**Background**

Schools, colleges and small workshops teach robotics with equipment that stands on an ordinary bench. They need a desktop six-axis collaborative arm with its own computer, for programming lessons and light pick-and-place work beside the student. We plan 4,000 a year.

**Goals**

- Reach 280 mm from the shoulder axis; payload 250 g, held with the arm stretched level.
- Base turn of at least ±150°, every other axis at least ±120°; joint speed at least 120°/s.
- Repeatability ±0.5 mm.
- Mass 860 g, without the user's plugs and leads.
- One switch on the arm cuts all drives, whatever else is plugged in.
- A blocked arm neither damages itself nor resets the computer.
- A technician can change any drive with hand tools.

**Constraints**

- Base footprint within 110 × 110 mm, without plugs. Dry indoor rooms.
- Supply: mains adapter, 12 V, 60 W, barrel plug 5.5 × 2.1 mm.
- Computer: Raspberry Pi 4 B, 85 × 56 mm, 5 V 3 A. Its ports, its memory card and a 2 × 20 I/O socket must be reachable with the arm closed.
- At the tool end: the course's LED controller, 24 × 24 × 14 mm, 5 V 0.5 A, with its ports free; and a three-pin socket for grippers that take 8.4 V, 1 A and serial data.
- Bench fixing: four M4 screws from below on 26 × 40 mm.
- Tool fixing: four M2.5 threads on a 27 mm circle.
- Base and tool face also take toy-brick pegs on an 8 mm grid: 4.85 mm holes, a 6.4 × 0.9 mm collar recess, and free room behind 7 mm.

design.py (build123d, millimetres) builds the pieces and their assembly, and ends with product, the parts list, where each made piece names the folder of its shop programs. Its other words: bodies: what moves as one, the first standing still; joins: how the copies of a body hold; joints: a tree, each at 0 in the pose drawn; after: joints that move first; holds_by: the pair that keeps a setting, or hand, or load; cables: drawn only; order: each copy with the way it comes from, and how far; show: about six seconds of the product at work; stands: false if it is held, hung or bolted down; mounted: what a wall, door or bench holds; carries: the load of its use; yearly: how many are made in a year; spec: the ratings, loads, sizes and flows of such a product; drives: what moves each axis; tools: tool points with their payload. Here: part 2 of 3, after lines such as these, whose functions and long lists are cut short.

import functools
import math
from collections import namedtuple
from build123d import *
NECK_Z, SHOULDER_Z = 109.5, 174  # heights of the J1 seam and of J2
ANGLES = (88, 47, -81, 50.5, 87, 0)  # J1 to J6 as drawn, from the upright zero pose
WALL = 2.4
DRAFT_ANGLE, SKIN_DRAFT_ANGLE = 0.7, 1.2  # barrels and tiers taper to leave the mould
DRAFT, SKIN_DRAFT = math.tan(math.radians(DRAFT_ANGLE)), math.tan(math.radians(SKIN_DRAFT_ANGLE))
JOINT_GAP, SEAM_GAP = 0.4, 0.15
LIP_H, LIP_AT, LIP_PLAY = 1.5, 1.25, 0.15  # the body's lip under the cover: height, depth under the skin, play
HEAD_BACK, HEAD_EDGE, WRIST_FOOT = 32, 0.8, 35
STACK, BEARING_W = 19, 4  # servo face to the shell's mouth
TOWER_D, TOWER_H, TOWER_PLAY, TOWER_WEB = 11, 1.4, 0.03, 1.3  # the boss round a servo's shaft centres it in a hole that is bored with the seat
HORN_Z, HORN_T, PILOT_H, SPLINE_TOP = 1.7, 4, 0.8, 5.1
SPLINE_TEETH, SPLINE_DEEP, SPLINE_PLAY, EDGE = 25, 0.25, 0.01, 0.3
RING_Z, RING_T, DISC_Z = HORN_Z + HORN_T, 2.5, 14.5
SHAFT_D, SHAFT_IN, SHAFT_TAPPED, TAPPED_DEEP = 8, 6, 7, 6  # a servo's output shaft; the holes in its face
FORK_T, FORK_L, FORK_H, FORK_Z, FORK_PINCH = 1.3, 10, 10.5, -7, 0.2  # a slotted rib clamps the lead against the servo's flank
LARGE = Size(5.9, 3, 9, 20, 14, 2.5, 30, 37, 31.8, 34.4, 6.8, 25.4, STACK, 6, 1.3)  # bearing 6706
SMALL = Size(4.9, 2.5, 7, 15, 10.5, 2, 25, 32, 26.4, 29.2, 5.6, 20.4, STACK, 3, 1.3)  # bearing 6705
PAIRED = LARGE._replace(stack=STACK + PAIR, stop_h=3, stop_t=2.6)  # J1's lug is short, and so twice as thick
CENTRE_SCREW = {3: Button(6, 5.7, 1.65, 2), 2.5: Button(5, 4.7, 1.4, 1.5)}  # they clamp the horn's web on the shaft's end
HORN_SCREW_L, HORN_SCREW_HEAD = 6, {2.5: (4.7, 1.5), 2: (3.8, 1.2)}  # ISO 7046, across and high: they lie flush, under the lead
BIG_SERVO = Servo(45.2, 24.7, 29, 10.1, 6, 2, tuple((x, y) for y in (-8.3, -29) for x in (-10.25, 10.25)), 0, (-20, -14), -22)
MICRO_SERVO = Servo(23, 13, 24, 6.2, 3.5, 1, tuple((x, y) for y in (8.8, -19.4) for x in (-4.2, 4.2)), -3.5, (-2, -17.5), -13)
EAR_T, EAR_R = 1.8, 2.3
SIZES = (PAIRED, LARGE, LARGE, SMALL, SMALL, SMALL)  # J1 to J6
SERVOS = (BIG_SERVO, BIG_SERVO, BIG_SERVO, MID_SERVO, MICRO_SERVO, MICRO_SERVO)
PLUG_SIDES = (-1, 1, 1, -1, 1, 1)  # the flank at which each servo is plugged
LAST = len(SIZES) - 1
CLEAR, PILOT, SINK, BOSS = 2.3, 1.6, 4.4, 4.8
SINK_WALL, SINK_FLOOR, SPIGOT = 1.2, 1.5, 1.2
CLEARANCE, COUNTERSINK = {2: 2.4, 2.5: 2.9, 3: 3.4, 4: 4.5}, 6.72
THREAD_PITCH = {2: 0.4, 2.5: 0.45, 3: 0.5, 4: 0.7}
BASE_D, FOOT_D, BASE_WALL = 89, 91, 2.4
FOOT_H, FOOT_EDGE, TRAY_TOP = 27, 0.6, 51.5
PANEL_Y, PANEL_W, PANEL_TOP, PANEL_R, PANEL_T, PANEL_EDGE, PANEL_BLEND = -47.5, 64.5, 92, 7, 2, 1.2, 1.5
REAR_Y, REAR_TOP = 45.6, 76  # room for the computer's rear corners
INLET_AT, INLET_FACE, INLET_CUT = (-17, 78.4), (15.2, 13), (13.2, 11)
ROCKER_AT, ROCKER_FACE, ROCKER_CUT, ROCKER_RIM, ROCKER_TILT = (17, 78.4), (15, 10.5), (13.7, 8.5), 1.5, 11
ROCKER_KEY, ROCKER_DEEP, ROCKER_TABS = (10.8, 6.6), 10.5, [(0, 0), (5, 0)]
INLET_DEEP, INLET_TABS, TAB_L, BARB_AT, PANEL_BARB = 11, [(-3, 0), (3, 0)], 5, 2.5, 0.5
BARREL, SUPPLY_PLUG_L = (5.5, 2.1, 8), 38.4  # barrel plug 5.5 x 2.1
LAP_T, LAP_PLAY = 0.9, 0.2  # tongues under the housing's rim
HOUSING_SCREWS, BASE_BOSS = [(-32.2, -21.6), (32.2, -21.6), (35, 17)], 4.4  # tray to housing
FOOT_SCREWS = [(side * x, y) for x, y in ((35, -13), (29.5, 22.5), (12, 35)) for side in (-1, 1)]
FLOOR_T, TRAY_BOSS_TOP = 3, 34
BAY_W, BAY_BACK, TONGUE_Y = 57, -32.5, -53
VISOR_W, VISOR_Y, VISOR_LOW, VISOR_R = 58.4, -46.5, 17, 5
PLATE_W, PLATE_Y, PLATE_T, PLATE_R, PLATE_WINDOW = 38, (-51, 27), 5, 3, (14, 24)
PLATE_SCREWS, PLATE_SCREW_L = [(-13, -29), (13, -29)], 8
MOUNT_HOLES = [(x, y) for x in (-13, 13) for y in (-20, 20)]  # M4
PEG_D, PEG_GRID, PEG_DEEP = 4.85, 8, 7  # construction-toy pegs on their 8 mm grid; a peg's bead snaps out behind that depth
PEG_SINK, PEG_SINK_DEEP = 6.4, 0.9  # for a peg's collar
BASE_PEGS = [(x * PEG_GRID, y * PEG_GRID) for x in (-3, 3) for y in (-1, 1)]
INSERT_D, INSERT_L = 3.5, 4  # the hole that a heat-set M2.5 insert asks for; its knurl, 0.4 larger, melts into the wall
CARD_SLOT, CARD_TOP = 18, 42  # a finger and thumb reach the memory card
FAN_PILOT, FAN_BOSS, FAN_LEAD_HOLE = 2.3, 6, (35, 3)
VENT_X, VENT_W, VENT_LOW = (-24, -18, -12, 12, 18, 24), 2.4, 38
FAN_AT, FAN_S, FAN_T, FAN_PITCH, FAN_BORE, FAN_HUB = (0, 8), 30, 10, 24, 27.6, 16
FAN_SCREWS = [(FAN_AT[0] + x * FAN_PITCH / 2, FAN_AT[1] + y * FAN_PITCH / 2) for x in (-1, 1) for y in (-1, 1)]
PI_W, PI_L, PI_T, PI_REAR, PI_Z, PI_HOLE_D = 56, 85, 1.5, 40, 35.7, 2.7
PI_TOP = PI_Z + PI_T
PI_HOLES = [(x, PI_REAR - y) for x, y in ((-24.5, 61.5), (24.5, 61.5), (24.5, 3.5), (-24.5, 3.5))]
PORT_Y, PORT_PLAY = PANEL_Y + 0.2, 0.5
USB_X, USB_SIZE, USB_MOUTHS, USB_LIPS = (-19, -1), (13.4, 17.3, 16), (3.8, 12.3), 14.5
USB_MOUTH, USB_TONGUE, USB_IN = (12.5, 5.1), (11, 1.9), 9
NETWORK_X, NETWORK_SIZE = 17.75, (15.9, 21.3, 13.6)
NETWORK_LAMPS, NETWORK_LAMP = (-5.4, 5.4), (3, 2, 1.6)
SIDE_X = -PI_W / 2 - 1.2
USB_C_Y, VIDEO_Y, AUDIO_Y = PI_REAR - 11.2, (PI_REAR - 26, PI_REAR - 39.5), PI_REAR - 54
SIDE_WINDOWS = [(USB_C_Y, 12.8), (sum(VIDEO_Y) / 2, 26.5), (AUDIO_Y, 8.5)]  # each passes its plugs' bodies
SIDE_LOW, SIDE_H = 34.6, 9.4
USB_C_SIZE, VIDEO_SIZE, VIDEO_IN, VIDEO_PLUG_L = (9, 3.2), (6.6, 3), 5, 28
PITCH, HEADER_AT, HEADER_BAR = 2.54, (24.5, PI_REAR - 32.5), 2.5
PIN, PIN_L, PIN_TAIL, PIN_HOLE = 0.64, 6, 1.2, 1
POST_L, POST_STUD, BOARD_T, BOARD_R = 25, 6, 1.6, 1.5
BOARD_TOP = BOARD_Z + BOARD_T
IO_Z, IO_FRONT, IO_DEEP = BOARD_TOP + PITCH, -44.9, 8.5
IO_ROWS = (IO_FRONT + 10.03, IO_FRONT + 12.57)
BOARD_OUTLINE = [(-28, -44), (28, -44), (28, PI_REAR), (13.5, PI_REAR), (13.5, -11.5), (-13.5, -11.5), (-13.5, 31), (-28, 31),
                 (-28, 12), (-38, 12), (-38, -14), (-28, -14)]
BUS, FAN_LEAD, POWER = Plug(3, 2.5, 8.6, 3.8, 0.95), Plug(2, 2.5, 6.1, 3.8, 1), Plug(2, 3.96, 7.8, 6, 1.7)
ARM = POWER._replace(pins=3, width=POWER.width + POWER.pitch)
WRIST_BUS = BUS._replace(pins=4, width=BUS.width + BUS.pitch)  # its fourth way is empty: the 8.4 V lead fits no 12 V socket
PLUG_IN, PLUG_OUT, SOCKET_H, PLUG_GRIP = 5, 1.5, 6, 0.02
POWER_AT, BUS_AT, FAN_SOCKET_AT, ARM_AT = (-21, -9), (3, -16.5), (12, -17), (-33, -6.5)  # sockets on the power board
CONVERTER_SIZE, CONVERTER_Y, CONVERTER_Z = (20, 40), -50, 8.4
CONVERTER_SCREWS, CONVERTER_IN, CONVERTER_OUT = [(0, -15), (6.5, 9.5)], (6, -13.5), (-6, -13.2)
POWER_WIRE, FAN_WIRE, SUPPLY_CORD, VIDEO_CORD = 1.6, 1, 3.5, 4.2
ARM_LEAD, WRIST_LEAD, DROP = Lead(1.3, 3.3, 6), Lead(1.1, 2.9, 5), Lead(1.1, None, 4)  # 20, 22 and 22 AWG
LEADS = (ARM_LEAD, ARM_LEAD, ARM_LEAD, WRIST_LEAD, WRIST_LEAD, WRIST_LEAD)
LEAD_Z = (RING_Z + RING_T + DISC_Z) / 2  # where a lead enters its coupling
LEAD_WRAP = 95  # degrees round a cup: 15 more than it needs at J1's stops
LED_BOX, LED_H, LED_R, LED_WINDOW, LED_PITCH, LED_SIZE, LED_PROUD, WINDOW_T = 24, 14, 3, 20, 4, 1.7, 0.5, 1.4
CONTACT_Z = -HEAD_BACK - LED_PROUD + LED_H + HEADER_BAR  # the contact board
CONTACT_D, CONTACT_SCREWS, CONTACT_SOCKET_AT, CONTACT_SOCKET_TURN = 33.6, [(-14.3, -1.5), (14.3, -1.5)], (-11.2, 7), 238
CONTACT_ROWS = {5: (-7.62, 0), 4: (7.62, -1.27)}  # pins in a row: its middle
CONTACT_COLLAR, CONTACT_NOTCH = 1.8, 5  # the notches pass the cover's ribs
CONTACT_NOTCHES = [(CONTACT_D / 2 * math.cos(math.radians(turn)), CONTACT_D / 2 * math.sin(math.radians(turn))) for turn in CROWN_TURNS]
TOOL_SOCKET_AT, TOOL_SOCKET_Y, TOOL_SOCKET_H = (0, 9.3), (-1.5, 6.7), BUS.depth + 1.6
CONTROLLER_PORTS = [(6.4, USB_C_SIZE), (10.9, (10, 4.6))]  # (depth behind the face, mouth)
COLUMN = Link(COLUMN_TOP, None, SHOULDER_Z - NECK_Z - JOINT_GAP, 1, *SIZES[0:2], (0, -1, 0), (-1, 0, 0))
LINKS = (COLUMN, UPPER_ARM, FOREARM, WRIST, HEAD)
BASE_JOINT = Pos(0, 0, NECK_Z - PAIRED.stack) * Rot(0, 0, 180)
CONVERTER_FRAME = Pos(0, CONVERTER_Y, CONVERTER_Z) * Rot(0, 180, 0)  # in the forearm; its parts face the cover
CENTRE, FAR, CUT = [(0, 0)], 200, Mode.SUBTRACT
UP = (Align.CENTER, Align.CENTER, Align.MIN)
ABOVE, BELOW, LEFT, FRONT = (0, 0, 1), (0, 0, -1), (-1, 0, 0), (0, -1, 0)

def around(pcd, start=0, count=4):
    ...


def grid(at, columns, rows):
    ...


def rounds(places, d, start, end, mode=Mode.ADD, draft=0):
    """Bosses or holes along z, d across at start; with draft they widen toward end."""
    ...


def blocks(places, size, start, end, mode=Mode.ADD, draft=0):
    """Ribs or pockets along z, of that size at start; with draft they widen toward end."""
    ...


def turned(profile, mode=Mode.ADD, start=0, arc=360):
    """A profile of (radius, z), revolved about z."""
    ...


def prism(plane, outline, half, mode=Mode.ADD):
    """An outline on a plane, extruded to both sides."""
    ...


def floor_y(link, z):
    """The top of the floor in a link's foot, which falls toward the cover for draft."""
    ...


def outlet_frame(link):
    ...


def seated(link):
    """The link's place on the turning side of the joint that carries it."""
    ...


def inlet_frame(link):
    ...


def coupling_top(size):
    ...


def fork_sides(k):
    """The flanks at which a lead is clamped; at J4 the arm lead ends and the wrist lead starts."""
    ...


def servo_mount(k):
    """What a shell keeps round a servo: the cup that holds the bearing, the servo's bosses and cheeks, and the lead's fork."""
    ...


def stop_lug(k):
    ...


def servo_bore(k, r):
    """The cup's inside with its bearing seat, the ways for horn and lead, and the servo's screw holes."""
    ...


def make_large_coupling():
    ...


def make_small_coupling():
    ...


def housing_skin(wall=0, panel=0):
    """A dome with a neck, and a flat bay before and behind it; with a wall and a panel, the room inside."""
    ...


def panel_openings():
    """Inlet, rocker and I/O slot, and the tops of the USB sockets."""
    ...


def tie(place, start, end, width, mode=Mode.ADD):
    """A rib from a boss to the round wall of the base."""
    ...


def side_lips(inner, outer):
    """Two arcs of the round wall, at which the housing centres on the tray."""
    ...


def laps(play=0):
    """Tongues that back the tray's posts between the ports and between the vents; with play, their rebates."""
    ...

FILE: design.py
def make_base_housing():
    corner = PI_HOLES[3]  # the fourth screw goes through the computer's corner
    with BuildPart() as room:
        add(housing_skin(BASE_WALL, PANEL_T))
        add(BASE_JOINT * servo_mount(0), mode=CUT)
        rounds(HOUSING_SCREWS, BASE_BOSS, TRAY_TOP, NECK_Z, CUT, DRAFT)
        for place in HOUSING_SCREWS:
            tie(place, TRAY_TOP, NECK_Z, 2.4, CUT)
        rounds([corner], BASE_BOSS + 0.2, TRAY_TOP - 2, NECK_Z, CUT, DRAFT)
        prism(Plane.XZ.offset(-corner[1] - 4.5), [(corner[0] + x, z) for x, z in ((-0.7, TRAY_TOP), (0.7, TRAY_TOP), (1, REAR_TOP), (-1, REAR_TOP))], 3, CUT)
    with BuildPart() as housing:
        add(housing_skin())
        add(room.part, mode=CUT)
        add(laps())
        rounds([corner], BASE_BOSS - 0.3, PI_TOP, TRAY_TOP, draft=DRAFT)
        rounds(HOUSING_SCREWS, PILOT + 0.1, TRAY_TOP, TRAY_TOP + 8, CUT, -DRAFT)
        rounds([corner], PILOT + 0.1, PI_TOP, PI_TOP + 8, CUT, -DRAFT)
        add(BASE_JOINT * servo_bore(0, COLUMN.top.depth / 2), mode=CUT)
        add(BASE_JOINT * stop_lug(0))
        add(Pos(0, 0, SEAM_GAP) * side_lips(BASE_D / 2 - BASE_WALL - 0.2, BASE_D / 2 - LIP_AT + LIP_PLAY), mode=CUT)
        add(panel_openings(), mode=CUT)
    return housing.part


def tray_skin(wall=0, panel=0):
    top, low = TRAY_TOP + 2 * bool(wall), FOOT_H + wall
    front, back = PANEL_Y + panel, REAR_Y - wall
    with BuildPart() as skin_:
        blocks([(0, (front + back) / 2)], (PANEL_W - 2 * wall, back - front), top, low, draft=-DRAFT)
        if not wall:
            fillet([e for e in skin_.edges() if low + 1 < e.center().Z < top - 1], PANEL_EDGE)
        rounds(CENTRE, BASE_D - 2 * wall, top, low, draft=-DRAFT)
    return skin_.part


def tray_notches():
    """The front ports and the rear vents, all open to the rim."""
    ports = [(x, USB_LIPS) for x in USB_X] + [(NETWORK_X, NETWORK_SIZE[0])]
    with BuildPart() as notches:
        for x, width in ports:
            blocks([(x, PANEL_Y + 1)], (width + PORT_PLAY, 4), PI_TOP - PORT_PLAY / 2, TRAY_TOP + 1, draft=DRAFT)
        blocks([(x, REAR_Y - 1.5) for x in VENT_X], (VENT_W, 5), VENT_LOW, TRAY_TOP + 1, draft=DRAFT)
    return notches.part


def side_windows():
    """USB-C, two video ports and audio."""
    with BuildPart() as windows:
        for y, width in SIDE_WINDOWS:
            wall = max(math.sqrt((BASE_D / 2 - BASE_WALL - 1) ** 2 - (abs(y) + width / 2) ** 2), PANEL_W / 2 - BASE_WALL - 1)
            blocks([(-SIDE_LOW - SIDE_H / 2, y)], (SIDE_H, width), -wall, -BASE_D / 2 - 3, draft=DRAFT)
    return Rot(0, 90, 0) * windows.part


def card_slot():
    with BuildPart() as slot:
        blocks([(0, REAR_Y - 1)], (CARD_SLOT, 8), CARD_TOP, FOOT_H - LIP_H - 1, draft=DRAFT)
    return slot.part


def tray_sinks():
    """(places, top) of the hollow pillars through which the housing's screws go."""
    return (HOUSING_SCREWS, TRAY_TOP), (PI_HOLES[3:], PI_Z)


def make_base_tray():
    floor, guide = FOOT_H + BASE_WALL, FOOT_D / 2 - BASE_WALL - 0.2
    with BuildPart() as guide_ring:  # it centres the tray in the foot
        turned([(guide - 1.3, FOOT_H - LIP_H), (guide - 0.3, FOOT_H - LIP_H), (guide, FOOT_H - LIP_H + 0.3), (guide, FOOT_H), (guide - 1.3, FOOT_H)])
        blocks([(0, -FAR / 2 - 28)], (FAR, FAR), 0, FAR, CUT)
        rounds(PI_HOLES[3:], SINK + 2 * SINK_WALL, 0, FAR, CUT)
    with BuildPart() as tray:
        add(tray_skin())
        add(side_lips(BASE_D / 2 - BASE_WALL - 0.5, BASE_D / 2 - LIP_AT))
        add(tray_skin(BASE_WALL, PANEL_T), mode=CUT)
        add(guide_ring.part)
        for places, top in tray_sinks():
            rounds(places, SINK + 2 * SINK_WALL, top, floor, draft=DRAFT)
        for place in HOUSING_SCREWS:
            tie(place, TRAY_TOP, floor, 3.6)
        rounds(PI_HOLES[:3], 2 * INSERT_D, PI_Z, floor, draft=DRAFT)
        blocks([(math.copysign(PI_W / 2 + 0.3, x), y) for x, y in PI_HOLES[:2]], (2.6, 3.4), TRAY_BOSS_TOP + 1, floor, draft=DRAFT)
        rounds(FOOT_SCREWS, BOSS, TRAY_BOSS_TOP, floor, draft=DRAFT)
        rounds(FAN_SCREWS, FAN_BOSS, TRAY_BOSS_TOP, floor, draft=DRAFT)
        for places, top in tray_sinks():
            rounds(places, SINK, top - SINK_FLOOR, FOOT_H - LIP_H, CUT, DRAFT)
            rounds(places, CLEAR, top, top - SINK_FLOOR, CUT)
        rounds(PI_HOLES[:3], INSERT_D + 0.02, PI_Z, PI_Z - INSERT_L - 2, CUT, -DRAFT)
        rounds(FOOT_SCREWS, PILOT + 0.1, FOOT_H, TRAY_BOSS_TOP, CUT, -DRAFT)
        rounds(FAN_SCREWS, FAN_PILOT + 0.1, FOOT_H, TRAY_BOSS_TOP, CUT, -DRAFT)
        rounds([FAN_AT], FAN_BORE, FOOT_H, floor, CUT)
        rounds([FAN_LEAD_HOLE], FAN_LEAD.width + 2, FOOT_H, floor, CUT)
        for opening in (tray_notches(), side_windows(), card_slot(), laps(LAP_PLAY)):
            add(opening, mode=CUT)
    return tray.part


def visor_pocket(more=0):
    with BuildPart() as pocket:
        size = (VISOR_W - 2 * BASE_WALL - 0.4 + 2 * more, 2 * (BAY_BACK - VISOR_Y - BASE_WALL + more))
        blocks([(0, BAY_BACK)], size, VISOR_LOW + BASE_WALL - more, FOOT_H + 1, draft=DRAFT)
    return pocket.part


def bay_outline(front, top):
    """The bay seen from the side; its floor falls toward the front."""
    return [(BAY_BACK, FLOOR_T), (BAY_BACK, top), (front, top), (front, FLOOR_T - DRAFT * (BAY_BACK - front))]


def make_base_foot():
    r, lean = FOOT_D / 2, DRAFT * FOOT_H
    with BuildPart() as foot:
        turned([(0, 0), (r - lean - 1, 0), (r - lean, 1), (r, FOOT_H - FOOT_EDGE), (r - FOOT_EDGE, FOOT_H), (r - BASE_WALL, FOOT_H),
                (r - BASE_WALL - lean, FLOOR_T), (0, FLOOR_T)])
        with BuildSketch():  # the floor runs on as a tongue
            with Locations((0, (TONGUE_Y + BAY_BACK) / 2)):
                Rectangle(BAY_W - 1, BAY_BACK - TONGUE_Y)
            fillet(vertices().group_by(Axis.Y)[0], 2)
        extrude(amount=FLOOR_T)
        prism(Plane.YZ, bay_outline(TONGUE_Y - 1, FOOT_H), BAY_W / 2, CUT)
        with BuildSketch(Plane.XZ.offset(-BAY_BACK)) as visor:
            with Locations((0, VISOR_LOW)):
                Rectangle(VISOR_W, FOOT_H - VISOR_LOW + 1, align=(Align.CENTER, Align.MIN))
            fillet(visor.vertices().group_by(Axis.Y)[0], VISOR_R)
        extrude(amount=BAY_BACK - VISOR_Y, taper=DRAFT_ANGLE)
        fillet(foot.faces().filter_by(Plane.XZ).sort_by_distance((0, VISOR_Y, FOOT_H - 3))[0].edges(), PANEL_EDGE - 0.4)
        blocks(CENTRE, (FAR, FAR), FOOT_H, FAR, CUT)
        add(visor_pocket(), mode=CUT)
        rounds(FOOT_SCREWS, SINK + 2 * SINK_WALL, FOOT_H, FLOOR_T, draft=DRAFT)
        rounds(BASE_PEGS, PEG_D + 3, PEG_DEEP, FLOOR_T, draft=DRAFT)
        rounds(FOOT_SCREWS, SINK, FOOT_H - SINK_FLOOR, 0, CUT, DRAFT)
        rounds(FOOT_SCREWS, CLEAR, FOOT_H, FOOT_H - SINK_FLOOR, CUT)
        rounds(BASE_PEGS, PEG_D - 0.05, PEG_DEEP, 0, CUT, DRAFT)
        rounds(BASE_PEGS, PEG_SINK, PEG_SINK_DEEP, 0, CUT, DRAFT)
        rounds(MOUNT_HOLES, CLEARANCE[4], 0, FLOOR_T, CUT)
        rounds(PLATE_SCREWS, CLEARANCE[3], 0, FLOOR_T, CUT)
        rounds(PLATE_SCREWS, COUNTERSINK, 0, (COUNTERSINK - CLEARANCE[3]) / 2, CUT, -1)
    return foot.part


def make_mounting_plate():
    """It lies in the bay and takes the four M4 screws that fix the robot."""
    with BuildPart() as plate:
        with BuildSketch():
            with Locations((0, sum(PLATE_Y) / 2)):
                RectangleRounded(PLATE_W, PLATE_Y[1] - PLATE_Y[0], PLATE_R)
            with Locations(FAN_AT):
                RectangleRounded(*PLATE_WINDOW, PLATE_R, mode=CUT)
        extrude(amount=PLATE_T)
        rounds(MOUNT_HOLES, 4, 0, PLATE_T, CUT)
        rounds(PLATE_SCREWS, 3, 0, PLATE_T, CUT)
    return plate.part


# ---------------------------------------------------------------- Circuit boards

def pins_of(plug):
    return [((k - (plug.pins - 1) / 2) * plug.pitch, 0) for k in range(plug.pins)]


def socket_place(at, z, turn):
    return Pos(*at, z) * Rot(0, 0, turn)


def socket_pins(plug, at, turn):
    return [tuple((socket_place(at, 0, turn) * Pos(*pin, 0)).position)[:2] for pin in pins_of(plug)]


BOARD_SOCKETS = [(POWER, POWER_AT, 0), (BUS, BUS_AT, 0), (FAN_LEAD, FAN_SOCKET_AT, 90), (ARM, ARM_AT, 270)]
CONVERTER_SOCKETS = [(BUS, CONVERTER_IN, 90), (WRIST_BUS, CONVERTER_OUT, 90)]
IO_PINS = grid((0, sum(IO_ROWS) / 2), 20, 2)
CONTACT_PINS = [pin for pins, at in CONTACT_ROWS.items() for pin in grid(at, 1, pins)]


def make_power_board():
    with BuildPart() as board:
        with BuildSketch() as outline:
            Polygon(*BOARD_OUTLINE, align=None)
            fillet(outline.vertices(), BOARD_R)
        extrude(amount=BOARD_T)
        rounds(PI_HOLES[:3], PI_HOLE_D, 0, BOARD_T, CUT)
        rounds(grid(HEADER_AT, 2, 20) + IO_PINS, PIN_HOLE, 0, BOARD_T, CUT)
        for plug, at, turn in BOARD_SOCKETS:
            rounds(socket_pins(plug, at, turn), plug.hole, 0, BOARD_T, CUT)
    return board.part


def make_converter_board():
    with BuildPart() as board:
        with BuildSketch():
            RectangleRounded(*CONVERTER_SIZE, BOARD_R)
        extrude(amount=BOARD_T)
        rounds(CONVERTER_SCREWS, CLEAR - 0.1, 0, BOARD_T, CUT)
        for plug, at, turn in CONVERTER_SOCKETS:
            rounds(socket_pins(plug, at, turn), plug.hole, 0, BOARD_T, CUT)
    return board.part


def make_contact_board():
    with BuildPart() as board:
        rounds(CENTRE, CONTACT_D, 0, BOARD_T)
        rounds(CONTACT_NOTCHES, CONTACT_NOTCH, 0, BOARD_T, CUT)
        rounds(CONTACT_SCREWS, CLEAR - 0.1, 0, BOARD_T, CUT)
        rounds(CONTACT_PINS, PIN_HOLE, 0, BOARD_T, CUT)
        rounds(socket_pins(BUS, CONTACT_SOCKET_AT, CONTACT_SOCKET_TURN) + socket_pins(BUS, TOOL_SOCKET_AT, 0), BUS.hole, 0, BOARD_T, CUT)
    return board.part


# ---------------------------------------------------------------- Bought parts

def pan_screw(d, length, head, high, point=0):
    """A cross-recessed pan head; a thread-forming screw has a point."""
    tip = [(0, -length), (0.1 * d, -length), (d / 2, point - length)] if point else [(0, -length), (0.38 * d, -length), (d / 2, 0.12 * d - length)]
    with BuildPart() as screw:
        turned([*tip, (d / 2, 0), (head / 2, 0), (head / 2, 0.5 * high), (0.42 * head, 0.8 * high), (0.3 * head, high), (0, high)])
        for size in ((0.52 * head, 0.13 * head), (0.13 * head, 0.52 * head)):
            blocks(CENTRE, size, 0.35 * high, high, CUT)
    return screw.part


def make_machine_screw(d, length):
    return pan_screw(d, length, *{2: (4, 1.6), 2.5: (5, 2.1), 3: (5.6, 2.4)}[d])


def make_tapping_screw(d, length):
    return pan_screw(d, length, 1.9 * d, 0.83 * d, 0.8 * d)


def make_plate_screw():
    with BuildPart() as screw:
        turned([(0, -PLATE_SCREW_L), (1.5, -PLATE_SCREW_L), (1.5, 1.5 - COUNTERSINK / 2), (COUNTERSINK / 2, 0), (0, 0)])
        with BuildSketch():
            RegularPolygon(1, 6, major_radius=False)
        extrude(amount=-1.1, mode=CUT)
    return screw.part


def make_horn_screw(size):
    r, (head, high) = size.horn_screw / 2, HORN_SCREW_HEAD[size.horn_screw]
    with BuildPart() as screw:
        turned([(0, -HORN_SCREW_L), (r - EDGE, -HORN_SCREW_L), (r, EDGE - HORN_SCREW_L), (r, -high), (head / 2, head / 2 - r - high), (head / 2, 0), (0, 0)])
        for arm in ((0.52 * head, 0.13 * head), (0.13 * head, 0.52 * head)):
            blocks(CENTRE, arm, -0.18 * head, 0, CUT)
    return screw.part


def make_centre_screw(size):
    """A ball-end key reaches it past the next servo, so a link comes off with only its own cover removed."""
    button, r = CENTRE_SCREW[size.centre], size.centre / 2
    rim, crown = (button.head / 2, 0.15 * button.high), (0.62 * button.key, button.high)
    with BuildPart() as screw:
        with BuildSketch(Plane.XZ):
            with BuildLine():
                Polyline(crown, (0, button.high), (0, -button.length), (r - EDGE, -button.length), (r, EDGE - button.length), (r, 0), (rim[0], 0), rim)
                RadiusArc(rim, crown, -0.5 * button.head)
            make_face()
        revolve(axis=Axis.Z)
        with BuildSketch(Plane.XY.offset(button.high)):
            RegularPolygon(button.key / 2, 6, major_radius=False)
        extrude(amount=-0.6 * button.high, mode=CUT)
    return screw.part


def spline_outline(d):
    """The 25-tooth servo spline."""
    turns = [(math.pi * k / SPLINE_TEETH, d / 2 - SPLINE_DEEP * (k % 2)) for k in range(2 * SPLINE_TEETH)]
    return [(r * math.cos(t), r * math.sin(t)) for t, r in turns]


def make_horn(size):
    """The disc that comes with a servo: it slides on the spline until its web meets the shaft's end."""
    r, pilot, top = size.horn / 2, size.pilot / 2, RING_Z + PILOT_H
    with BuildPart() as horn:
        turned([(0, HORN_Z), (r - EDGE, HORN_Z), (r, HORN_Z + EDGE), (r, RING_Z - EDGE), (r - EDGE, RING_Z), (pilot, RING_Z),
                (pilot, top - EDGE), (pilot - EDGE, top), (0, top)])
        with BuildSketch():
            Polygon(*spline_outline(size.spline), align=None)
        extrude(amount=SPLINE_TOP, mode=CUT)
        rounds(CENTRE, size.spline + EDGE, HORN_Z, HORN_Z + 2 * EDGE, CUT, -1)  # lead-in
        rounds(CENTRE, size.centre + 0.2, 0, top, CUT)
        rounds(around(size.horn_pcd), size.horn_screw, 0, top, CUT)
    return horn.part


def ring(inner, outer, high, low=0):
    with BuildPart() as part:
        with BuildSketch(Plane.XZ) as section:
            with Locations((inner / 2, low)):
                Rectangle((outer - inner) / 2, high - low, align=(Align.MIN, Align.MIN))
            chamfer(section.vertices(), 0.1)
        revolve(axis=Axis.Z)
    return part.part


def make_outer_ring(size):
    return ring(size.seat - 3.2, size.seat, BEARING_W)


def make_inner_ring(size):
    return ring(size.journal, size.seat - 3.4, BEARING_W)


def make_insert():
    return ring(2.5, INSERT_D, 0, -INSERT_L)


def make_post():
    with BuildPart() as post:
        with BuildSketch():
            RegularPolygon(2.5, 6, major_radius=False)
        extrude(amount=POST_L)
        rounds(CENTRE, 2.5, 0, -POST_STUD)
        rounds(CENTRE, 2.5, POST_L, POST_L - POST_STUD, CUT)
    return post.part


def plug_body(plug, start, end, mode=Mode.ADD, grip=0):
    """A plug's section, with its key."""
    blocks(CENTRE, (plug.width + grip, plug.depth), start, end, mode)
    blocks([(0, plug.depth / 2)], (1.2, 0.8), start, end, mode)


def make_plug(plug):
    """Its origin lies in the socket's mouth."""
    with BuildPart() as part:
        plug_body(plug, -PLUG_IN, PLUG_OUT, grip=PLUG_GRIP)
        blocks(CENTRE, (plug.width + 1, plug.depth), PLUG_OUT - 0.8, PLUG_OUT)  # grip
    return part.part


def make_socket(plug):
    with BuildPart() as socket:
        blocks(CENTRE, (plug.width + 1.4, plug.depth + 1.6), 0, SOCKET_H)
        plug_body(plug, SOCKET_H - PLUG_IN, SOCKET_H, CUT)
        blocks(pins_of(plug), (0.64 * plug.hole,) * 2, 0, -BOARD_T - PIN_TAIL)
    return socket.part


def plug_pocket(plug):
    with BuildPart() as pocket:
        plug_body(plug, -PLUG_IN, 1)
    return pocket.part


def make_tool_socket():
    """Angled: it opens toward +y, for a gripper's bus plug."""
    back, front = TOOL_SOCKET_Y
    with BuildPart() as socket:
        blocks([(0, (back + front) / 2)], (BUS.width + 1.4, front - back), 0, TOOL_SOCKET_H)
        add(Location((0, front, TOOL_SOCKET_H / 2), (-90, 0, 0)) * plug_pocket(BUS), mode=CUT)
        blocks(pins_of(BUS), (0.64 * BUS.hole,) * 2, 0, -BOARD_T - PIN_TAIL)
    return socket.part


def servo_socket(servo, side):
    """The mouth of a bus socket in a servo's flank."""
    return Location(Plane((side * servo.width / 2, *servo.socket), (0, 1, 0), (side, 0, 0)))


def make_servo_case(servo):
    """A three-part case; its face lies at z = 0."""
    with BuildSketch() as plan:
        with Locations((0, servo.nose - servo.length / 2)):
            Rectangle(servo.width, servo.length)
        fillet(plan.vertices().group_by(Axis.Y)[-1], servo.round)
        fillet(plan.vertices().group_by(Axis.Y)[0], servo.edge + 0.5)
    groove = offset(plan.sketch, amount=0.2) - offset(plan.sketch, amount=-0.2)
    tower = (TOWER_D - TOWER_PLAY) / 2
    with BuildPart() as case:
        extrude(plan.sketch, amount=-servo.height)
        chamfer(case.edges().group_by(Axis.Z)[0], servo.edge)
        chamfer(case.edges().group_by(Axis.Z)[-1], servo.edge / 2)
        turned([(0, 0), (tower, 0), (tower, TOWER_H - EDGE), (tower - EDGE, TOWER_H), (0, TOWER_H)])
        for z in (-0.36 * servo.height, -0.86 * servo.height):  # seams
            with BuildSketch(Plane.XY.offset(z)):
                add(groove)
            extrude(amount=0.3, mode=CUT)
        if servo.seat:  # ears
            rounds(servo.holes, 2 * EAR_R, servo.seat, servo.seat - EAR_T)
            blocks([(x, y - math.copysign(EAR_R, y)) for x, y in servo.holes], (2 * EAR_R - 0.4, 2 * EAR_R), servo.seat, servo.seat - EAR_T)
            rounds(servo.holes, CLEAR - 0.1, servo.seat, servo.seat - EAR_T, CUT)
        else:
            rounds(CENTRE, 6, -servo.height, -servo.height - 1)
            rounds(servo.holes, 2, 0, -TAPPED_DEEP, CUT)
        rounds(CENTRE, SHAFT_D + 0.1, TOWER_H, -SHAFT_IN - 0.05, CUT)
        for side in (1,) if servo is MICRO_SERVO else (-1, 1):  # a micro servo has one, under its encoder; its motor fills the tail
            add(servo_socket(servo, side) * plug_pocket(BUS), mode=CUT)
    return case.part


def make_servo_shaft(size):
    r = size.spline / 2
    with BuildPart() as shaft:
        with BuildSketch():
            Polygon(*spline_outline(size.spline - SPLINE_PLAY), align=None)
        extrude(amount=SPLINE_TOP)
        turned([(r - EDGE, SPLINE_TOP), (r + EDGE, SPLINE_TOP), (r + EDGE, SPLINE_TOP - 2 * EDGE)], CUT)  # lead-in
        rounds(CENTRE, SHAFT_D, -SHAFT_IN, TOWER_H)
        rounds(CENTRE, size.centre, SPLINE_TOP, SPLINE_TOP - SHAFT_TAPPED, CUT)
    return shaft.part


def make_computer_board():
    """With its chips; in the base's own x and y."""
    with BuildPart() as board:
        with BuildSketch():
            with Locations((0, PI_REAR - PI_L / 2)):
                RectangleRounded(PI_W, PI_L, 3)
        extrude(amount=PI_T)
        rounds(PI_HOLES, PI_HOLE_D, 0, PI_T, CUT)
        for at, size, high in (((4.5, -5), (15, 10), 1), ((-4, -19), (8, 8), 0.9), ((10, -18), (6, 6), 0.9), ((14, 28), (13, 11), 1.6),
                               ((0, 36), (22, 2.5), 5.5), ((-16.5, -6.5), (22, 2.5), 5.5)):
            blocks([at], size, PI_T, PI_T + high)
        blocks([(0, PI_REAR - 5)], (11, 15), 0, -1.2)  # memory card in its holder
    return board.part


def make_processor():
    with BuildPart() as lid:
        blocks(CENTRE, (15, 15), 0, 1.2)
        blocks(CENTRE, (12, 12), 1.2, 2.4)
    return lid.part


def make_computer_header():
    with BuildPart() as strip:
        blocks(CENTRE, (2 * PITCH, 20 * PITCH), 0, HEADER_BAR)
        blocks(grid((0, 0), 2, 20), (PIN, PIN), HEADER_BAR, HEADER_BAR + PIN_L)
    return strip.part


def make_contact_pin():
    """Its collar stands on the board and stops the controller."""
    with BuildPart() as pin:
        rounds(CENTRE, CONTACT_COLLAR, 0, HEADER_BAR)
        blocks(CENTRE, (PIN, PIN), -BOARD_T - PIN_TAIL, HEADER_BAR + PIN_L)
    return pin.part


def make_stacking_socket():
    high = POST_L - HEADER_BAR
    with BuildPart() as socket:
        blocks(CENTRE, (2 * PITCH, 20 * PITCH), 0, high)
        blocks(grid((0, 0), 2, 20), (PIN, PIN), high, high + BOARD_T + PIN_TAIL)
        blocks(grid((0, 0), 2, 20), (PIN - PLUG_GRIP, PIN), 0, PIN_L + 0.5, CUT)
    return socket.part


def make_io_socket():
    """2 x 20 at 2.54, angled; in the board's x and y."""
    back = IO_FRONT + IO_DEEP
    with BuildPart() as socket:
        blocks([(0, IO_FRONT + IO_DEEP / 2)], (20 * PITCH, IO_DEEP), 0, 2 * PITCH)
        for y, z in zip(IO_ROWS, (PITCH / 2, 1.5 * PITCH)):
            row = grid((0, y), 20, 1)
            blocks(row, (PIN, PIN), -BOARD_T - PIN_TAIL, z + PIN / 2)
            blocks([(x, (y + back) / 2) for x, _ in row], (PIN, y - back), z - PIN / 2, z + PIN / 2)
            blocks([(x, IO_FRONT) for x, _ in row], (1.1, 2 * PIN_L), z - 0.55, z + 0.55, CUT)
    return socket.part


def make_usb_shell():
    """Two USB A mouths, 12.5 x 5.1; its front lies at y = 0."""
    width, deep, high = USB_SIZE
    with BuildPart() as shell:
        blocks([(0, deep / 2)], (width, deep), 0, high)
        for z in USB_MOUTHS:
            prism(Plane.XY.offset(z), [(-USB_LIPS / 2, 0), (USB_LIPS / 2, 0), (width / 2, 1), (-width / 2, 1)], USB_MOUTH[1] / 2 - 0.5)  # flared lips
            blocks([(0, USB_IN / 2)], (USB_MOUTH[0], USB_IN), z - USB_MOUTH[1] / 2, z + USB_MOUTH[1] / 2, CUT)
            add(Pos(0, 0, z) * make_usb_tongue(), mode=CUT)
        blocks(CENTRE, (USB_MOUTH[0], 1), sum(USB_MOUTHS) / 2 - 1.2, sum(USB_MOUTHS) / 2 + 1.2, CUT)
    return shell.part


def make_usb_tongue():
    with BuildPart() as tongue:
        blocks([(0, USB_IN / 2 + 2)], (USB_TONGUE[0], USB_IN + 3), 0.2, 0.2 + USB_TONGUE[1])
    return tongue.part


def make_network_shell():
    width, deep, high = NETWORK_SIZE
    with BuildPart() as shell:
        blocks([(0, deep / 2)], (width, deep), 0, high)
        blocks([(0, deep / 2 - 0.5)], (width - 0.8, deep - 1), 0.4, high - 0.4, CUT)
    return shell.part


def make_network_jack():
    """An RJ45 mouth, latch down."""
    width, deep, high = NETWORK_SIZE
    with BuildPart() as jack:
        blocks([(0, deep / 2 - 0.5)], (width - 0.8, deep - 1), 0.4, high - 0.4)
        for wide, low in ((11.9, 4.6), (6.3, 3), (4.1, 1.4)):
            blocks(CENTRE, (wide, 28), low, 11.5, CUT)
        add([Pos(x, 0) * make_network_lamp() for x in NETWORK_LAMPS], mode=CUT)
    return jack.part


def make_network_lamp():
    wide, deep, high = NETWORK_LAMP
    with BuildPart() as lamp:
        blocks([(0, deep / 2)], (wide, deep), 1, 1 + high)
    return lamp.part


def make_side_port(width, high, deep=7.4):
    """A socket on the computer's left edge; its mouth lies at x = 0."""
    with BuildPart() as port:
        blocks([(deep / 2, 0)], (deep, width), 0, high)
        blocks(CENTRE, (2 * VIDEO_IN, width - 0.6), 0.3, high - 0.3, CUT)
    return port.part


def make_audio_socket():
    with BuildPart() as jack:
        blocks([(7.5, 0)], (12.6, 7), 0, 6)
        with Locations(Location((0, 0, 3), (0, 90, 0))):
            Cylinder(2.9, 2, align=UP)
            Cylinder(1.8, 12, align=UP, mode=CUT)
    return jack.part

def snap_in(face, cut, deep, tabs):
    """A part for panels up to 2.4 thick: its rim on z = 0, its body with two barbs and two solder tabs behind the panel."""
    end = cut[0] / 2 - 0.1
    with BuildPart() as part:
        blocks(CENTRE, face, 0, ROCKER_RIM)
        chamfer(part.faces().sort_by(Axis.Z)[-1].edges(), 0.4)
        blocks(CENTRE, (2 * end, cut[1] - 0.2), 0, -deep)
        for side in (-1, 1):
            prism(Plane.XZ, [(side * end, -BARB_AT), (side * (end + PANEL_BARB), -BARB_AT), (side * end, -BARB_AT - 4)], 2)
        blocks(tabs, (0.8, 2.8), -deep, -deep - TAB_L)
    return part.part


def make_rocker_housing():
    with BuildPart() as housing:
        add(snap_in(ROCKER_FACE, ROCKER_CUT, ROCKER_DEEP, ROCKER_TABS))
        blocks(CENTRE, (ROCKER_KEY[0] + 0.4, ROCKER_KEY[1] + 0.3), -4, ROCKER_RIM, CUT)
        with Locations(Location((0, 0, ROCKER_RIM / 2), (90, 0, 0))):
            Cylinder(0.65, ROCKER_CUT[1] - 0.8, mode=CUT)
    return housing.part


def make_rocker():
    """Level about its pivot."""
    r, rise = ROCKER_KEY[0] / 2, ROCKER_KEY[0] / 2 * math.tan(math.radians(ROCKER_TILT))
    with BuildPart() as key:
        with BuildSketch(Plane.XZ):
            Circle(r)
            Polygon((0, 1.1), (-r, 1.1 + rise), (-r, -2), (r, -2), (r, 1.1 + rise), align=None, mode=Mode.INTERSECT)
        extrude(amount=ROCKER_KEY[1] / 2, both=True)
        with Locations(Rot(90, 0, 0)):
            Cylinder(0.6, ROCKER_CUT[1] - 0.9)
    return key.part


def make_inlet():
    """For a barrel plug 5.5 x 2.1."""
    with BuildPart() as inlet:
        add(snap_in(INLET_FACE, INLET_CUT, INLET_DEEP, INLET_TABS))
        turned([(BARREL[1] / 2, ROCKER_RIM), (BARREL[0] / 2, ROCKER_RIM), (BARREL[0] / 2, -BARREL[2]), (BARREL[1] / 2, -BARREL[2])], CUT)
        rounds(CENTRE, BARREL[1], ROCKER_RIM, 0, CUT)
    return inlet.part


def make_supply_plug():
    """Its shoulder lies on z = 0; a ribbed sleeve guards the cord."""
    barrel = (BARREL[0] + PLUG_GRIP) / 2
    ribs = [(r, 24 + 2.4 * k + z) for k in range(6) for r, z in ((3 - 0.15 * k, 0), (3 - 0.15 * k, 1), (4.4 - 0.25 * k, 1), (4.4 - 0.25 * k, 2.4))]
    with BuildPart() as plug:
        turned([(BARREL[1] / 2, 0), (BARREL[1] / 2, -BARREL[2]), (barrel, -BARREL[2]), (barrel, 0), (4.6, 0), (5.2, 1), (5.2, 20),
                (4.6, 24), *ribs, (0, SUPPLY_PLUG_L), (0, 0)])
    return plug.part


def make_video_plug():
    """Along z, from the socket's mouth."""
    with BuildPart() as plug:
        blocks(CENTRE, (VIDEO_SIZE[1] - 0.6, VIDEO_SIZE[0] - 0.6 + PLUG_GRIP), -VIDEO_IN, 1)
        with BuildSketch(Plane.XY.offset(1)):
            RectangleRounded(7, 10.6, 2)
        extrude(amount=19)
        rounds(CENTRE, 6.8, 20, VIDEO_PLUG_L, draft=-0.08)
    return plug.part


def make_usb_receiver():
    with BuildPart() as receiver:
        blocks([(0, USB_IN / 2 - 1)], (USB_MOUTH[0] + PLUG_GRIP, USB_IN + 1), -USB_MOUTH[1] / 2, USB_MOUTH[1] / 2)
        blocks([(0, USB_IN / 2)], (USB_TONGUE[0] + 0.2, USB_IN), 0.1, 0.3 + USB_TONGUE[1], CUT)
        with BuildSketch(Plane.XZ.offset(1.5)):
            RectangleRounded(14.5, 7, 2)
        extrude(amount=6.5)
    return receiver.part


def make_fan_frame():
    """It blows toward its struts, at the top."""
    with BuildPart() as frame:
        with BuildSketch():
            RectangleRounded(FAN_S, FAN_S, 2.5)
            Circle(FAN_BORE / 2, mode=CUT)
        extrude(amount=FAN_T)
        rounds(around(FAN_PITCH * math.sqrt(2), 45), 3.2, 0, FAN_T, CUT)
        rounds(CENTRE, FAN_HUB, FAN_T - 1.8, FAN_T)
        for size in ((FAN_S, 2), (2, FAN_S)):
            blocks(CENTRE, size, FAN_T - 1.8, FAN_T)
    return frame.part


def make_fan_rotor():
    with BuildPart() as rotor:
        rounds(CENTRE, FAN_HUB, 0.5, FAN_T - 1.85)
        with PolarLocations(FAN_HUB / 2 + 1.9, 7):
            with Locations(Location((0, 0, 4.2), (48, 0, 0))):
                Box(5.8, 8, 0.7)
    return rotor.part


def led_places():
    return [((i - 2) * LED_PITCH, (j - 2) * LED_PITCH) for i in range(5) for j in range(5)]


def make_controller_case():
    """Its face lies at z = 0 and looks toward -z; its pin sockets open at the back, its ports toward +y."""
    with BuildPart() as case:
        with BuildSketch():
            RectangleRounded(LED_BOX, LED_BOX, LED_R)
        extrude(amount=LED_H)
        fillet(case.edges().group_by(Axis.Z)[0], 0.8)
        with BuildSketch():
            RectangleRounded(LED_WINDOW, LED_WINDOW, 1)
        extrude(amount=WINDOW_T, mode=CUT)
        blocks(CONTACT_PINS, (PIN - PLUG_GRIP, PIN), LED_H, LED_H - PIN_L - 0.5, CUT)
        for z, (wide, high) in CONTROLLER_PORTS:
            blocks([(0, LED_BOX / 2)], (wide, 2 * PLUG_IN), z - high / 2, z + high / 2, CUT)
    return case.part


def make_controller_window():
    with BuildPart() as window:
        with BuildSketch(Plane.XY.offset(0.2)):
            RectangleRounded(LED_WINDOW, LED_WINDOW, 1)
        extrude(amount=WINDOW_T - 0.2)
        blocks(led_places(), (LED_SIZE, LED_SIZE), 0, WINDOW_T / 2, CUT)
    return window.part


def make_led():
    with BuildPart() as led:
        blocks(CENTRE, (LED_SIZE, LED_SIZE), 0.1, WINDOW_T / 2)
    return led.part


# ---------------------------------------------------------------- Places

def chain():
    """Each joint's fixed and turning frame, and each link's place."""
    fixed, turning, links = [BASE_JOINT], [BASE_JOINT * Rot(0, 0, ANGLES[0])], []
    for link, angle in zip(LINKS, ANGLES[1:]):
        links.append(turning[-1] * seated(link))
        fixed.append(links[-1] * outlet_frame(link))
        turning.append(fixed[-1] * Rot(0, 0, angle))
    return fixed, turning, links


def spots(frames, places, z, over=False):
    """Places in each frame; what is turned over points the other way along z."""
    return [frame * Pos(x, y, z) * Rot(180 * over, 0, 0) for frame in frames for x, y in places]


def point(frame, *xyz):
    return (frame * Pos(*xyz)).position


def way(frame, *xyz):
    return [round(v, 6) for v in point(frame, *xyz) - frame.position]


def coupling_screw_places(link, turning):
    """On a sloping floor each head bears at its higher edge."""
    seat, slope = coupling_top(link.inlet) + WALL, 0 if link.low else DRAFT
    return [turning * Pos(x, y, seat + slope * (point(inlet_frame(link), x, y, 0).Z + SINK / 2)) for x, y in around(link.inlet.link_pcd, 45)]


FIXED, TURNING, PLACES = chain()
BASE, HEAD_PLACE = [Location()], PLACES[4]
CONTACT_PLACE, CONTROLLER_PLACE = HEAD_PLACE * Pos(0, 0, CONTACT_Z), HEAD_PLACE * Pos(0, 0, -HEAD_BACK - LED_PROUD)
INLET_PLACE, ROCKER_PLACE = (Location((x, PANEL_Y, z), (90, 0, 0)) for x, z in (INLET_AT, ROCKER_AT))
VIDEO_PLACE = Location((SIDE_X, VIDEO_Y[0], PI_TOP + VIDEO_SIZE[1] / 2), (0, -90, 0))
POWER_SOCKET, BUS_SOCKET, FAN_SOCKET, ARM_SOCKET = (socket_place(at, BOARD_TOP, turn) for _, at, turn in BOARD_SOCKETS)
CONVERTER_PLACE = PLACES[2] * CONVERTER_FRAME
CONVERTER_SOCKET, WRIST_SOCKET = (CONVERTER_PLACE * socket_place(at, BOARD_T, turn) for _, at, turn in CONVERTER_SOCKETS)
BUS_SOCKETS = [BUS_SOCKET, CONTACT_PLACE * socket_place(CONTACT_SOCKET_AT, BOARD_T, CONTACT_SOCKET_TURN), CONVERTER_SOCKET]
MOUTH = Pos(0, 0, SOCKET_H)
BOARD_PLUGS = [socket * MOUTH for socket in BUS_SOCKETS]
SERVO_PLUGS = [frame * servo_socket(servo, side) for frame, servo, side in zip(FIXED, SERVOS, PLUG_SIDES)]
USB_MOUTH_PLACES = [Pos(x, PORT_Y, PI_TOP + z) for x in USB_X for z in USB_MOUTHS]
BODIES = ("base", "column", "upper arm", "forearm", "wrist", "head", "flange")


# ---------------------------------------------------------------- Wiring

def bundle(route, finishes, d, bend):
    """Wires side by side along a route of (body, corner), bent to that radius at each corner."""
    heading = (route[1][1] - route[0][1]).normalized()
    side = Plane((0, 0, 0), z_dir=heading).x_dir
    stations = [(*route[0], heading, side)]
    for (body, corner), (_, onward) in zip(route[1:], route[2:]):
        after = (onward - corner).normalized()
        angle = heading.get_angle(after)
        reach = bend * math.tan(math.radians(angle / 2))
        stations.append((body, corner - heading * reach, heading, side))
        heading, side = after, side.rotate(Axis((0, 0, 0), heading.cross(after)), angle)
        stations.append((body, corner + heading * reach, heading, side))
    stations.append((*route[-1], heading, side))
    count = len(finishes)
    apart = 0.52 * d / math.sin(math.pi / count) if count > 1 else 0
    return [{"d": d, "finish": finish, "through": [[body, list(at + side.rotate(Axis((0, 0, 0), to), 360 * k / count) * apart), list(to)]
                                                   for body, at, to, side in stations]} for k, finish in enumerate(finishes)]


def corners(body, frame, *places):
    return [(body, point(frame, *place)) for place in places]


def from_plug(body, plug, run):
    return corners(body, plug, (0, 0, PLUG_OUT), (0, 0, PLUG_OUT + run))


def at_fork(k, side=1, back=0):
    """Where a fork holds the lead against servo k, or that far behind it."""
    x = SERVOS[k].width / 2 + fork_sides(k)[side].sleeve / 2
    return corners(BODIES[k], FIXED[k], (side * x, SERVOS[k].fork - back, FORK_Z))


def through_joint(k):
    """From the fork through the gate, round the cup, into the coupling's open side and up the axis."""
    sign, race = math.copysign(1, ANGLES[k]), SIZES[k].cup_low / 2 - 1.4
    flank = SERVOS[k].width / 2 + LEADS[k].sleeve / 2
    polar = lambda r, angle, z: (*around(2 * r, sign * angle, 1)[0], z)
    round_cup = [polar(race + 0.6, 0.47 * LEAD_WRAP, LEAD_Z - 1), polar(race + 0.6, LEAD_WRAP, LEAD_Z)]
    return (corners(BODIES[k], FIXED[k], (flank, -1, FORK_Z), (race, -sign, LEAD_Z - 5), *round_cup)
            + corners(BODIES[k + 1], FIXED[k], polar(-1.5, LEAD_WRAP, LEAD_Z)))


def through_link(link):
    """From the coupling along the link's inside, to behind the next servo's tail."""
    side, floor, servo = PLUG_SIDES[link.joint], floor_y(link, 0), SERVOS[link.joint]
    if link.low:  # a bow of slack lies in the tube
        inside = [(0, -link.length, 0), (side * 13, 16 - link.length, -5), (side * 15, 42 - link.length, -2)]
    else:
        inside = [(0, floor - 7, 0), (3, floor - 1, 2.5)]
    back = max(7, servo.fork + servo.length - servo.nose + 3)
    return corners(BODIES[link.joint], PLACES[link.joint - 1], *inside) + at_fork(link.joint, side, back)


def drop(k):
    """From a servo's plug, in a U, to the splice in its fork."""
    side, servo = PLUG_SIDES[k], SERVOS[k]
    out = side * (servo.width / 2 + PLUG_OUT + DROP.bend + 0.1)
    return (from_plug(BODIES[k], SERVO_PLUGS[k], DROP.bend + 0.1) + corners(BODIES[k], FIXED[k], (out, servo.fork - 7, servo.socket[1]))
            + at_fork(k, side, 7) + at_fork(k, side))


def bus_leads():
    """Those in the base and the head lie in loops, so that the housing and the head's cover lift far enough to unplug them."""
    wires = lambda route, lead: bundle(route, ("black plastic", "red plastic", "white plastic"), lead.wire, lead.bend)
    sleeve = lambda route, lead: bundle(route, ["black fabric"], lead.sleeve, lead.bend)
    to_base_servo = (from_plug("base", BOARD_PLUGS[0], 4.5) + corners("base", BASE[0], (18, -11, 76.5), (31, 2, 84), (30, 20, 79))
                     + from_plug("base", SERVO_PLUGS[0], 10)[::-1])
    arm_start = from_plug("base", ARM_SOCKET * MOUTH, 12) + corners("base", BASE[0], (-30, 20, 82), (-25, 31, 75)) + at_fork(0, 1, 9)
    arm = [corner for k in range(3) for corner in through_joint(k) + through_link(LINKS[k])] + at_fork(3, -1)
    to_converter = from_plug("forearm", BOARD_PLUGS[2], 5) + corners("forearm", PLACES[2], (-8, -40, -4)) + at_fork(3, -1, 7) + at_fork(3, -1)
    wrist_start = from_plug("forearm", WRIST_SOCKET * MOUTH, 6) + corners("forearm", PLACES[2], (12, -42, -4)) + at_fork(3, 1, 7)
    wrist = [corner for k in (3, 4) for corner in through_joint(k) + through_link(LINKS[k])]
    wrist_end = corners("head", HEAD_PLACE, (8.5, -4, 6), (10.5, 6, 1), (0, 13.5, -1)) + from_plug("head", BOARD_PLUGS[1], 7)[::-1]
    return [*wires(arm_start + arm, ARM_LEAD), *sleeve(at_fork(0) + arm, ARM_LEAD),
            *wires(wrist_start + wrist + wrist_end, WRIST_LEAD), *sleeve(at_fork(3) + wrist + at_fork(LAST), WRIST_LEAD),
            *[wire for route in (to_base_servo, to_converter, *map(drop, range(1, len(SERVOS)))) for wire in wires(route, DROP)]]


def base_leads():
    high, top = INLET_AT[1], BOARD_TOP + SOCKET_H + PLUG_OUT
    inlet = [tuple(point(INLET_PLACE, *tab, -INLET_DEEP - TAB_L)) for tab in INLET_TABS]
    rocker = [tuple(point(ROCKER_PLACE, *tab, -ROCKER_DEEP - TAB_L)) for tab in ROCKER_TABS]
    minus, plus = socket_pins(POWER, POWER_AT, 0)
    loop = lambda pin, x: [(x, -12, high + 10), (x, 9, high + 10), (x, 9, high - 1), (*pin, high - 1), (*pin, top)]  # slack for lifting the housing
    power = (("black plastic", [inlet[0], (inlet[0][0], -26, high), *loop(minus, -27)]),
             ("red plastic", [inlet[1], (inlet[1][0], -25.5, high), (rocker[0][0], -25.5, high), rocker[0]]),
             ("red plastic", [rocker[1], (rocker[1][0], -21.5, high), (-13, -21.5, high), *loop(plus, -22)]))
    fan_z = FOOT_H - FAN_T / 2
    fan = [(*FAN_SOCKET_AT, top), (*FAN_SOCKET_AT, top + 4.5), (28, -15, top + 4.5), (*FAN_LEAD_HOLE, top + 4.5), (*FAN_LEAD_HOLE, fan_z), (FAN_S / 2, FAN_LEAD_HOLE[1], fan_z)]
    wires = [wire for finish, route in power for wire in bundle(corners("base", BASE[0], *route), [finish], POWER_WIRE, 3.3 * POWER_WIRE)]
    return wires + bundle(corners("base", BASE[0], *fan), ("black plastic", "red plastic"), FAN_WIRE, 4 * FAN_WIRE)


def cords():
    """The stop button's and the monitor's, as far as the bench."""
    x, y, z = point(INLET_PLACE, 0, 0, ROCKER_RIM + SUPPLY_PLUG_L)
    supply = [(x, y, z), (x, y - 22, z), (x - 2, y - 30, SUPPLY_CORD / 2), (x - 2, y - 55, SUPPLY_CORD / 2)]
    x, y, z = point(VIDEO_PLACE, 0, 0, VIDEO_PLUG_L)
    video = [(x, y, z), (x - 17.5, y, z), (x - 13, y - 8, VIDEO_CORD / 2), (x + 2, y - 60, VIDEO_CORD / 2)]
    return [bundle(corners("base", BASE[0], *route), ["black rubber"], d, 15)[0] for route, d in ((supply, SUPPLY_CORD), (video, VIDEO_CORD))]


# ---------------------------------------------------------------- Copies, joins and order

def copies(name, count=1, batch=0):
    """The names in one batch of like copies."""
    return [f"{name}-{batch * count + n + 1}" for n in range(count)]


Joint = namedtuple("Joint", "servo shaft servo_screws plug bearings horn horn_screws centre coupling coupling_screws")
UNITS = ("Large", "Shoulder", "Large", "Medium", "Small", "Small")  # the servo at each joint
OUTPUTS = ("Base coupling-1", "Large coupling-1", "Large coupling-2", "Small coupling-1", "Small coupling-2", "Tool flange-1")


def joint_copies(k):
    """Its bearings are (outer ring, inner ring), from the servo outward."""
    grade, n = ("Small", k - 3) if SIZES[k] is SMALL else ("Large", k)
    unit, number = UNITS[k], UNITS[:k + 1].count(UNITS[k])
    servo_screws = copies("Small servo screw", 4, k - 4) if SERVOS[k] is MICRO_SERVO else copies("Large servo screw", 4, k)
    bearings = [(f"{grade} bearing outer ring-{at}", f"{grade} bearing inner ring-{at}") for at in ((1, 4) if SIZES[k] is PAIRED else (n + 1,))]
    horn_screws = copies("Flange screw", 4) if k == LAST else copies(f"{grade} horn screw", 4, n)
    return Joint(f"{unit} servo-{number}", f"{unit} servo shaft-{number}", servo_screws, f"Bus plug-{len(BOARD_PLUGS) + k + 1}", bearings,
                 f"{grade} horn-{n + 1}", horn_screws, f"{grade} centre screw-{n + 1}", OUTPUTS[k], [] if k == LAST else copies("Coupling screw", 4, k))


JOINTS = [joint_copies(k) for k in range(len(ANGLES))]
SHELLS = ["Base housing-1"] + [f"{name.capitalize()} body-1" for name in BODIES[1:-1]]
COVERS = [f"{name.capitalize()} cover-1" for name in BODIES[1:-1]]
COVER_SCREWS = [["Cover screw-1"], ["Cover screw-2", "Cover screw-3"], ["Cover screw-4", "Cover screw-5"], ["Neck screw-1"], ["Neck screw-2"]]
ON_COMPUTER = ["Processor-1", "Computer header-1", *copies("USB socket", 2), "Network shield-1", "USB C socket-1", *copies("Video socket", 2), "Audio socket-1"]
IN_PORTS = {**{name: f"USB socket-{n}" for n in (1, 2) for name in copies(f"USB {n + 1} tongue", 2)}, "Network socket-1": "Network shield-1",
            "Link lamp-1": "Network socket-1", "Speed lamp-1": "Network socket-1"}
COMPUTER = ["Computer-1", *ON_COMPUTER, *IN_PORTS]
CONTROLLER = ["Wrist controller-1", "Controller window-1", *copies("LED", 25)]
ON_POWER_BOARD = ["Stacking socket-1", "IO socket-1", "Power socket-1", "Bus socket-1", "Fan socket-1", "Arm socket-1"]
ON_CONVERTER_BOARD, CONVERTER_PLUGS = ["Bus socket-3", "Wrist socket-1"], ["Bus plug-3", "Wrist plug-1"]
CONTACTS = copies("Contact pin", len(CONTACT_PINS))
ON_CONTACT_BOARD = [*CONTACTS, "Bus socket-2", "Tool socket-1"]
CARRIED = {"forearm": ["Converter board-1", *ON_CONVERTER_BOARD, *CONVERTER_PLUGS, *copies("Converter board screw", 2)],
           "head": ["Contact board-1", *ON_CONTACT_BOARD, "Bus plug-2", *copies("Contact board screw", 2), *CONTROLLER]}


def link_copies(k):
    """All that turns with joint k: its output, the link, and the next joint's fixed side."""
    joint = JOINTS[k]
    names = [joint.shaft, *[inner for _, inner in joint.bearings], joint.horn, *joint.horn_screws, joint.centre, joint.coupling, *joint.coupling_screws]
    if k != LAST:
        onward = JOINTS[k + 1]
        names += [SHELLS[k + 1], COVERS[k], *COVER_SCREWS[k], onward.servo, *onward.servo_screws, onward.plug, *[outer for outer, _ in onward.bearings]]
    return names + CARRIED.get(BODIES[k + 1], [])


def joint_joins(k):
    """The outer rings are bonded with toughened acrylic; a nylon journal is a push fit, and the flange's a slide fit."""
    joint = JOINTS[k]
    pushed = [[inner, joint.coupling, "press"] for _, inner in joint.bearings if k != LAST]
    return [[outer, SHELLS[k], "glue"] for outer, _ in joint.bearings] + pushed + [[joint.plug, joint.servo, "press"]]


def put(names, frame=None, side=(0, 0, 1), travel=40):
    """A step: the copies come from that side of the frame."""
    step = {"put": [names] if isinstance(names, str) else list(names)}
    return step if frame is None else {**step, "from": way(frame, *side), "travel": travel}


def servo_steps(k):
    """The plugged servo goes into its shell from the cover's side, and each bearing onto its shoulder from the mouth."""
    joint, frame, name = JOINTS[k], FIXED[k], f"servo {k + 1}"
    bearings = [put(rings, frame, ABOVE, 25) for rings in joint.bearings]
    if SIZES[k] is PAIRED:
        bearings.insert(1, put("Bearing spacer-1", frame, ABOVE, 25))
    return [{"group": name, "steps": [put([joint.servo, joint.shaft]), put(joint.plug, frame, (PLUG_SIDES[k], 0, 0), 12)]},
            put(f"@{name}", frame, BELOW, 50), put(joint.servo_screws, frame, BELOW if SERVOS[k] is MICRO_SERVO else ABOVE), *bearings]


def output_steps(k):
    """Horn, coupling and the link's body are built aside, pushed by hand into the bearing and onto the spline, and held by the centre screw."""
    joint, frame, name = JOINTS[k], TURNING[k], f"output {k + 1}"
    steps = [put(joint.coupling), put(joint.horn, frame, BELOW, 15), put(joint.horn_screws, frame)]
    if k != LAST:
        steps += [put(SHELLS[k + 1], frame, ABOVE, 30), put(joint.coupling_screws, frame, ABOVE, 70)]
    return [{"group": name, "steps": steps}, put(f"@{name}", frame, ABOVE, 40), put(joint.centre, frame, ABOVE, 90)]


def base_steps():
    base = BASE[0]
    board = [put("Power board-1"), put(ON_POWER_BOARD[0], base, BELOW, 10), put(ON_POWER_BOARD[1:], base, ABOVE, 10)]
    housing = [put("Base housing-1"), *servo_steps(0), put("Inlet-1", base, FRONT, 25), put(["Switch-1", "Switch rocker-1"], base, FRONT, 25)]
    foot = [put("Base foot-1"), put("Mounting plate-1", base, FRONT, 90), put(copies("Plate screw", 2), base, BELOW, 10)]
    return [put("Base tray-1"), put(copies("Insert", 3), base), put(["Fan-1", "Fan rotor-1"], base, BELOW), put(copies("Fan screw", 4), base, BELOW),
            put(COMPUTER, base), put(copies("Post", 3), base), {"group": "power board", "steps": board}, put("@power board", base),
            put(copies("Board screw", 3), base), put(["Power plug-1", "Bus plug-1", "Fan plug-1", "Arm plug-1"], base, ABOVE, 10),
            {"group": "housing", "steps": housing}, put("@housing", base, ABOVE, 50), put(copies("Housing screw", 4), base, BELOW),
            {"group": "foot", "steps": foot}, put("@foot", base, BELOW), put(copies("Foot screw", 6), base, BELOW)]


def arm_steps():
    steps = output_steps(0)
    for k in range(1, len(ANGLES)):
        steps += servo_steps(k) + output_steps(k)
    board = [put("Converter board-1"), put(ON_CONVERTER_BOARD, CONVERTER_PLACE, ABOVE, 10)]
    steps += [{"group": "converter board", "steps": board}, put("@converter board", CONVERTER_PLACE, ABOVE, 25),
              put(copies("Converter board screw", 2), CONVERTER_PLACE, ABOVE, 25), put(CONVERTER_PLUGS, CONVERTER_PLACE, ABOVE, 10)]
    board = [put("Contact board-1"), put(CONTACTS, HEAD_PLACE, BELOW, 10), put(["Bus socket-2", "Tool socket-1"], HEAD_PLACE, ABOVE, 10)]
    steps.append({"group": "head cover", "steps": [put(COVERS[-1]), {"group": "contact board", "steps": board}, put("@contact board", HEAD_PLACE),
                                                   put(copies("Contact board screw", 2), HEAD_PLACE), put("Bus plug-2", HEAD_PLACE)]})
    for cover, screws, place in zip([*COVERS[:-1], "@head cover"], COVER_SCREWS, PLACES):
        steps += [put(cover, place, BELOW), put(screws, place, BELOW)]
    return steps + [put(CONTROLLER, HEAD_PLACE, BELOW, 25)]


def thread(d, start, end, male=False):
    return {"male": male, "d": d, "pitch": THREAD_PITCH[d], "from": list(start), "to": list(end)}


def made(folder, material, finish):
    return {"folder": folder, "material": material, "finish": finish}


def bought(name, finish, material, grams, *threads):
    return {"bought": name, "finish": finish, "material": material, "grams": grams, **({"threads": list(threads)} if threads else {})}


if __name__ == "__main__":
    large_outputs, small_outputs, horn_seat = TURNING[:3], TURNING[3:], RING_Z + RING_T
    large_case, small_case = make_servo_case(BIG_SERVO), make_servo_case(MICRO_SERVO)
    large_shaft, small_shaft = make_servo_shaft(LARGE), make_servo_shaft(SMALL)
    large_horn, small_horn = make_horn(LARGE), make_horn(SMALL)
    large_horn_screw, small_horn_screw = make_horn_screw(LARGE), make_horn_screw(SMALL)
    large_coupling, small_coupling = make_large_coupling(), make_small_coupling()
    m2x6, m25x6, plate_screw = make_machine_screw(2, 6), make_machine_screw(2.5, 6), make_plate_screw()
